Hi, we need an insulated ring cable lug for the panel builders we supply. It ends a stranded copper wire of 4 or 6 mm² on an M5 stud. Bare bundles are 2.5 to 3.3 mm across and jackets go up to 6.4 mm. The stud takes a 10 mm ISO 7089 washer and a nut at 2.5 Nm. Barriers stand 13 mm apart, and anything over 36 mm overall fouls the wiring duct. The pads end 8 mm from the stud's centre, with 2.5 mm of free space below their face beyond that. Wires are tied down within 100 mm.

Fitters join it to the wire on site with a hand tool and no heat, and they won't check which way round it lies. They do need to see that the strands have gone home, and to tell the wire size from the usual colour code. A 6 mm² joint must hold a 360 N pull test. It carries 30 A continuously and 720 A for one second, in 600 V circuits. The cover must cover the joint and keep live copper at least 6 mm inside its rear mouth. It must also take 20 N before it pulls off a new lug, because they get shaken about in bags.

Cabinets run from -15 to 90 °C with some condensation, and the insulation must meet UL 94 V-2. We expect 5 million a year and I'd like to make them for 8 cents each. How we make them and who supplies us is open.

## Design

## What the stud, the wire and the fitter ask

There are three load cases.

- **Bolting:** 2.5 Nm on M5 clamps with about 2.5 / (0.2 × 0.005) = 2,500 N.
- **Pull test:** 360 N along the wire. The joint may deform but must not let go.
- **Current:** 720 A for a second is 120 A/mm² in a 6 mm² wire. The lug's section should stay close to the wire's, so that it isn't the hot spot.

The fitter adds a fourth: the tool may squeeze from any side.

## Choosing the layout

| Choice | Taken | Alternatives, and why they lose |
|---|---|---|
| Wire joint | Crimp | Solder needs heat. A clamp screw, say M4, gets only 1.4 threads in a 1 mm wall |
| Metal body | One piece of 1 mm copper strip, rolled at one end | Turned from 11 mm bar, a 22 mm body takes 19 g of copper, about 19 cents at 10 dollars a kilo. Tube of 5.6 mm, flattened, is only about 8 mm wide, under a 10 mm washer |
| Barrel seam | Brazed shut | An open butt seam can spread when squeezed from the wrong side. A support tube with a 0.5 mm wall adds a piece and 1 mm to the diameter |
| Line of the neck | Barrel floor level with the tongue | A crank that lifts the cover clear of the pad raises the pull's lever from 2.3 to 4.0 mm |
| Cover | Moulded sleeve, fitted at the factory | Shrink tube needs heat on site |

The straight neck has a price: the cover hangs 1.7 mm below the bolting face. It starts 9.5 mm from the stud's centre, so it clears a pad that ends at 8 mm. The lug cannot lie in the middle of a wide flat bar.

## An eye with nearly the wire's section

The hole is 5.3 mm, ISO 273 fine for M5. The ring is 11 mm wide. With its upper edges rounded by 0.25 mm, a flat 10.5 mm across remains for the washer.

The two sides of the ring give (11 − 5.3) × 1 = 5.7 mm², or 5.65 after rounding. That is the least copper section. At 720 A it carries 127 A/mm² and, starting at 90 °C, warms by about 120 K in a second, against about 105 K for the wire. A 10 mm ring would leave 4.7 mm². Strip of 0.8 mm would need a ring about 12.4 mm wide for the same section, which leaves only 0.3 mm a side between barriers 13 mm apart.

The flanks taper at 23° to a neck 6.4 mm wide. Over the next 2 mm its sides curl up to a half round that runs into the barrel.

## A barrel that closes from any side

The bore is 3.6 mm, the DIN 46237 size for this wire range, which leaves 0.3 mm round the largest bundle in total. The barrel is 7 mm long and 5.6 mm outside. To hold 360 N at a friction of 0.2, the crimp must press on the strands with about 360 / (0.2 × π × 3.3 × 7) = 25 MPa. Three serrations 0.1 mm deep across the floor key the strands. Their bottoms are round, so that they start no crack.

The wings meet with a 0.05 mm gap, filled by silver braze. The same heat anneals the barrel, so it yields easily in a hand tool, while cooled jaws keep the tongue hard.

## A cover that grips, guides and insulates

The sleeve's seat is 5.45 mm for a 5.6 mm barrel. With tolerances of ±0.04 and ±0.02 mm and 0.01 mm of tin, the interference is 0.10 to 0.22 mm. Moisture takes about 0.04 mm. At the least that remains, the pressure is about 3 MPa, and 3.1 × 110 mm² × 0.2 gives about 70 N. Creep may halve this.

A ledge behind the barrel stops the sleeve from sliding onto the tongue. Behind it a 30° funnel gathers the strands into a 3.6 mm throat, which hides the barrel's rear edge. The skirt's bore is 6.8 mm at its narrowest.

A 6.4 mm jacket stops in the funnel 9.7 mm from the front face. Stripped 11 mm, its strands therefore stand about 1.3 mm out of the barrel's open front. Live copper is then 17.7 − 9.7 = 8.0 mm inside the mouth. Thinner jackets go deeper.

The nose is 7.8 mm across and the skirt 9.0 mm, so the fitter sees and feels where the tool belongs. Yellow is the code for 4 to 6 mm².

## Materials and processes at five million a year

| Piece | Material | Process | What it asks of the shape |
|---|---|---|---|
| Body | Copper ETP, tinned | Pierced, coined, curled, brazed, sized and cut off in one progressive die, then tumbled and barrel-tinned | One thickness, a gradual neck, a blank as wide as the barrel's mean girth (14.4 mm), an open bore that drains |
| Braze | Silver braze ribbon, CuP 284, 1 × 0.05 mm | Bought; pinched between the wings and melted by induction | An even, narrow seam |
| Sleeve | PA6, heat-stabilised, V-2, yellow | Injection moulded, then conditioned in moist air | Cores drawn from both ends, 0.5° of draft except in the seat and the 0.3 mm long throat, parting at the shoulder's crest |

PVC would be cheaper than PA6 but softens too much at 90 °C. At 120 strokes a minute, one die makes the year's bodies in about 700 hours. A blank pitch of 16 mm on 23 mm coil uses 3.3 g of copper, of which 1.8 g stays in the lug.

Tin comes after forming and brazing, so it covers the cut edges and never sees the brazing heat.

## Order of assembly

1. Form and braze the body on its strip, size the barrel, cut off, tumble and tin.
2. Mould and condition the sleeve.
3. Press the sleeve, nose first, over the barrel's rear end until the ledge meets it. The barrel's end tapers from 5.6 to 5.2 mm, so it enters the seat freely and stretches it without shaving. The nest backs the barrel's front rim, which keeps the force off the neck.
4. Check length, seating and open bore, and crimp and pull samples.

## Check against the brief

| Target | Verdict |
|---|---|
| Bundles to 3.3 mm, jackets to 6.4 mm | Met: 3.6 and 6.8 mm |
| M5 stud, 10 mm washer, 2.5 Nm | Met: 5.3 mm hole, 10.5 mm flat; about 48 MPa under the washer, where hard copper yields at about 200 |
| 13 mm between barriers, 36 mm long | Met: 11 and 32.7 mm |
| Pad edge at 8 mm, 2.5 mm free below | Met: cover starts at 9.5 mm and hangs 1.7 mm below |
| Hand tool, no heat, any way round | To be tested with the chosen dies, on both wire sizes |
| Strands visible, colour code | Met: open front when stripped 11 mm; yellow |
| 360 N pull | To be tested; 64 MPa of plain tension in the ring's sides, and the neck bends |
| 30 A, and 720 A for 1 s | To be tested; 5.3 and 127 A/mm² |
| 600 V | To be tested after crimping; the skirt's wall is at least 0.95 mm up to its rounded rim |
| Joint covered, live copper 6 mm inside the mouth | Met: 8.0 mm |
| Cover holds 20 N | To be tested; about 35 N expected after creep |
| -15 to 90 °C, condensation | To be tested; heat-stabilised PA6 and tinned copper |
| UL 94 V-2 | Not shown yet; the grade chosen must be listed V-2 at 0.95 mm or thinner |
| 5 million a year | Not shown yet; one die makes the bodies in about 700 hours if the brazing keeps pace, but the mould's cavities and cycle and the pressing rate must be worked out |
| 8 cents | Not costed; strip instead of bar, a single die and a two-core sleeve serve it. Copper takes about 3.3 cents before scrap is sold; the rest must be quoted before release |

These weak spots stay open:

- **The neck is soft.** It starts to bend at about 85 N of pull, or at 11 N up or down at the skirt's mouth: 11 × 19.7 mm over a section modulus of 1.07 mm³ is about 200 MPa. That takes a neck still hard after brazing, which must be checked. The wire ties, at most 100 mm away, must carry such loads. In the pull test the neck bends into line.
- **Nothing is sealed.** The barrel is open at the front, so moisture can reach the strands. If the joint fails its condensation test, both ends need a seal, a clear one at the front.
- **Heat loosens the cover's grip.** At 90 °C only about 0.03 mm of the least interference is left. Once crimped, the sleeve is keyed into the barrel.

design.py (build123d, millimetres) builds the pieces and their assembly, and ends with product, the parts list, where each made piece names the folder of its shop programs. Its other words: joins: how the copies of a body hold; order: each copy with the way it comes from, and how far; stands: false if it is held, hung or bolted down; mounted: what a wall, door or bench holds; yearly: how many are made in a year; spec: the ratings, loads, sizes and flows of such a product; tools: tool points with their payload; tolerances: datums, sizes and fits that matter, by piece.

FILE: design.py
"""Insulated ring cable lug, yellow, for 4 to 6 mm2 wire and an M5 stud."""

from math import cos, radians, sin, tan

from build123d import *

LENGTH = 32.7

# Tongue
STRIP = 1.0
RING_D = 11.0
EYE_D = 5.3  # M5 stud, ISO 273 fine; an ISO 7089 washer of 10 lies flat round it
TAPER = 23  # each flank to the axis
WAIST_R = 4.0  # from the flank into the neck
EDGE_R = 0.25

# Neck
NECK_X = 7.5  # from the eye to the end of the flat
NECK_W = 6.4
NECK_L = 2.0
NECK_CURL = (0, 3, 11, 24, 42, 65, 90)  # how far its sides have turned up, at even steps

# Barrel
BORE_D = 3.6  # DIN 46237, for a conductor of 4 to 6 mm2
BARREL_L = 7.0
SEAM = 0.05  # the braze between the wings, which makes them one ring
NICK = 0.2  # in the rim, where the wings' corners meet
ENTRY = 0.2  # chamfer that gathers the strands
LEAD_L, LEAD_H = 0.6, 0.2  # taper that stretches the sleeve without shaving it
GROOVES, GROOVE_PITCH = 3, 2.0  # serrations across the floor that key the strands
GROOVE_R, GROOVE_DEPTH = 0.25, 0.1  # round-bottomed, so that they start no crack

# Sleeve
NOSE_D = 7.8
NOSE_L = 8.1
SHOULDER_L = 0.5
SKIRT_D = 9.0
RIM_R = 0.3
LIP_R = 0.2  # leads the barrel in at the front and the wire at the rear
DRAFT = 0.5  # none in the barrel's seat
GRIP = 0.15  # interference on the barrel's diameter; moisture takes 0.04 of it
SEAT_TOL, BARREL_TOL = 0.04, 0.02  # plus or minus on the two diameters that grip
LAND = 0.3  # between the barrel's ledge and the funnel
FUNNEL = 30  # to the axis
JACKET_D = 6.8  # room for the wire's jacket

BARREL_X = NECK_X + NECK_L
BARREL_R = BORE_D / 2 + STRIP
SLEEVE_L = LENGTH - RING_D / 2 - BARREL_X
WIRE_AXIS = Axis((0, 0, BARREL_R), (1, 0, 0))


def flank_x(y):
    """Where the straight flank, a tangent of the ring, is y from the axis."""
    return (RING_D / 2 - y * cos(radians(TAPER))) / sin(radians(TAPER))


def neck_sections():
    """The strip across the neck, from flat at the tongue to a half round at the barrel."""
    sections = []
    for step, curl in enumerate(NECK_CURL):
        rise = sin(radians(curl))
        half = NECK_W / 2 + (BARREL_R - NECK_W / 2) * rise**2
        with BuildSketch(Plane.YZ.offset(NECK_X + NECK_L * step / (len(NECK_CURL) - 1))) as section:
            if curl:
                radius = half / rise
                with BuildLine():
                    under = CenterArc((0, radius), radius, -90 - curl, 2 * curl)
                    top = CenterArc((0, radius), radius - STRIP, -90 - curl, 2 * curl)
                    Line(under @ 0, top @ 0)
                    Line(under @ 1, top @ 1)
                make_face()
            else:
                Rectangle(NECK_W, STRIP, align=(Align.CENTER, Align.MIN))
            fillet(section.vertices().sort_by_distance((0, BARREL_R))[:2], EDGE_R)
        sections.append(section.sketch)
    return sections


def barrel_wall():
    """The barrel's wall, cut lengthwise through its floor."""
    with BuildSketch(Plane.XZ) as wall:
        with Locations((BARREL_X, 0)):
            Polygon((0, 0), (BARREL_L - LEAD_L, 0), (BARREL_L, LEAD_H), (BARREL_L, STRIP), (0, STRIP), align=None)
        chamfer(wall.vertices().group_by(Axis.X)[-1].sort_by(Axis.Y)[-1], ENTRY)
    return wall.sketch


def make_body():
    """Tinned copper. Origin: the middle of the eye on the bolting face; the wire comes from +x."""
    tangent = Vector(0, RING_D / 2).rotate(Axis.Z, -TAPER)
    neck, wall = neck_sections(), barrel_wall()
    with BuildPart() as body:
        with BuildSketch():  # tongue
            with BuildLine():
                RadiusArc((-RING_D / 2, 0), tangent, RING_D / 2)
                FilletPolyline(tangent, (flank_x(NECK_W / 2), NECK_W / 2), (NECK_X, NECK_W / 2), radius=WAIST_R)
                mirror(about=Plane.XZ)
                Line((NECK_X, NECK_W / 2), (NECK_X, -NECK_W / 2))
            make_face()
            Circle(EYE_D / 2, mode=Mode.SUBTRACT)
        extrude(amount=STRIP)
        fillet(body.edges().group_by(Axis.Z)[-1].sort_by(Axis.X)[:-1], EDGE_R)

        loft(neck)

        revolve(wall, WIRE_AXIS)  # barrel
        with BuildSketch(Plane.XY.offset(BARREL_R)):  # serrations
            with Locations((BARREL_X + BARREL_L / 2, GROOVE_R - GROOVE_DEPTH - BORE_D / 2)):
                with GridLocations(GROOVE_PITCH, 0, GROOVES, 1):
                    Circle(GROOVE_R)
        revolve(axis=WIRE_AXIS, revolution_arc=180, mode=Mode.SUBTRACT)
        with BuildSketch(Plane.XY.offset(BARREL_R)):  # seam
            with Locations((BARREL_X, 0)):
                Rectangle(BARREL_L, SEAM, align=(Align.MIN, Align.CENTER))
                RegularPolygon(NICK, 4)
        extrude(amount=BARREL_R, mode=Mode.SUBTRACT)
    return body.part


def make_braze():
    """The ribbon that the wings pinch, as it has run in their seam. Origin: the body's."""
    wall = barrel_wall().rotate(WIRE_AXIS, 180)
    with BuildPart() as braze:
        extrude(wall, SEAM / 2, both=True)
        split(bisect_by=Plane.YZ.offset(BARREL_X + NICK))
    return braze.part


def make_sleeve():
    """Polyamide. Origin: the middle of the front face; the axis is x."""
    slope = tan(radians(DRAFT))
    seat_r = BARREL_R - GRIP / 2
    skirt_x = NOSE_L + SHOULDER_L
    throat_r = BORE_D / 2  # hides the barrel's rear edge from the strands
    funnel_x = BARREL_L + LAND + (JACKET_D / 2 - throat_r) / tan(radians(FUNNEL))
    outside = [
        (0, NOSE_D / 2),
        (NOSE_L, NOSE_D / 2 + slope * NOSE_L),
        (skirt_x, SKIRT_D / 2),
        (SLEEVE_L, SKIRT_D / 2 - slope * (SLEEVE_L - skirt_x)),
    ]
    inside = [
        (SLEEVE_L, JACKET_D / 2 + slope * (SLEEVE_L - funnel_x)),
        (funnel_x, JACKET_D / 2),
        (BARREL_L + LAND, throat_r),
        (BARREL_L, throat_r),
        (BARREL_L, seat_r),  # ledge that stops the barrel
        (0, seat_r),
    ]
    with BuildPart() as sleeve:
        with BuildSketch() as wall:
            Polygon(*outside, *inside, align=None)
            fillet([wall.vertices().sort_by_distance(p)[0] for p in outside], RIM_R)
            fillet([wall.vertices().sort_by_distance(p)[0] for p in (inside[0], inside[-1])], LIP_R)
        revolve(axis=Axis.X)
    return sleeve.part


if __name__ == "__main__":
    assembly = Compound(children=[
        Location((0, 0, SKIRT_D / 2 - BARREL_R)) * make_body(),  # Body-1
        Location((0, 0, SKIRT_D / 2 - BARREL_R)) * make_braze(),  # Braze-1
        Location((BARREL_X, 0, SKIRT_D / 2)) * make_sleeve(),  # Sleeve-1
    ])

product = {
    "name": "Insulated ring cable lug, 4 to 6 mm2, M5",
    "yearly": 5_000_000,
    "pieces": {
        "Body": {"folder": "body", "material": "copper ETP", "finish": "tin"},
        "Braze": {"bought": "silver braze ribbon ISO 17672 CuP 284, 1 x 0.05", "material": "copper", "finish": "tin"},  # copper with 15% of silver and 5% of phosphorus, tinned with the body
        "Sleeve": {"folder": "sleeve", "material": "PA6", "finish": "#f0e218 plastic"},  # heat-stabilised for 105 C, UL 94 V-2
    },
    "joins": [
        ["Braze-1", "Body-1", "solder"],  # silver-brazed by induction, which also anneals the barrel for its crimp
        ["Body-1", "Sleeve-1", "press"],
    ],
    "tolerances": {
        "Sleeve": {"features": [{"at": [BARREL_L / 2, BARREL_R - GRIP / 2, 0], "size": [-SEAT_TOL, SEAT_TOL]}]},  # the seat, gauged before conditioning
        "Body": {"features": [{"at": [BARREL_X + BARREL_L / 2, BARREL_R, BARREL_R], "size": [-BARREL_TOL, BARREL_TOL]}]},  # the barrel, as it leaves the sizing dies
    },
    "order": [
        {"put": ["Body-1"]},
        {"put": ["Braze-1"], "from": [1, 0, 0], "travel": BARREL_L + 1},
        {"put": ["Sleeve-1"], "from": [1, 0, 0], "travel": BARREL_L + 1},
    ],
    "stands": False,
    "mounted": ["Body-1"],  # bolted to a terminal or near a bar's edge, as the sleeve stands below the bolting face
    "spec": {
        "size": [LENGTH, RING_D, SKIRT_D],
        "grams": 2.3,
        "mates": [["Body-1", "lug M5"]],
        "swap": {"pull": [0, 0, 1], "grip": "Sleeve-1", "live": False, "tools": True},
        "volts": 600,
        "amps": 30,
        "hz": 50,
        "ka": 0.72,
        "watts_lost": 0.2,
        "loads": [{"on": "Body-1", "newtons": 360, "way": [1, 0, 0], "at": [BARREL_X + BARREL_L / 2, 0, SKIRT_D / 2]}],  # destructive pull test of a 6 mm2 crimp: the neck bends into line and must not tear
    },
}
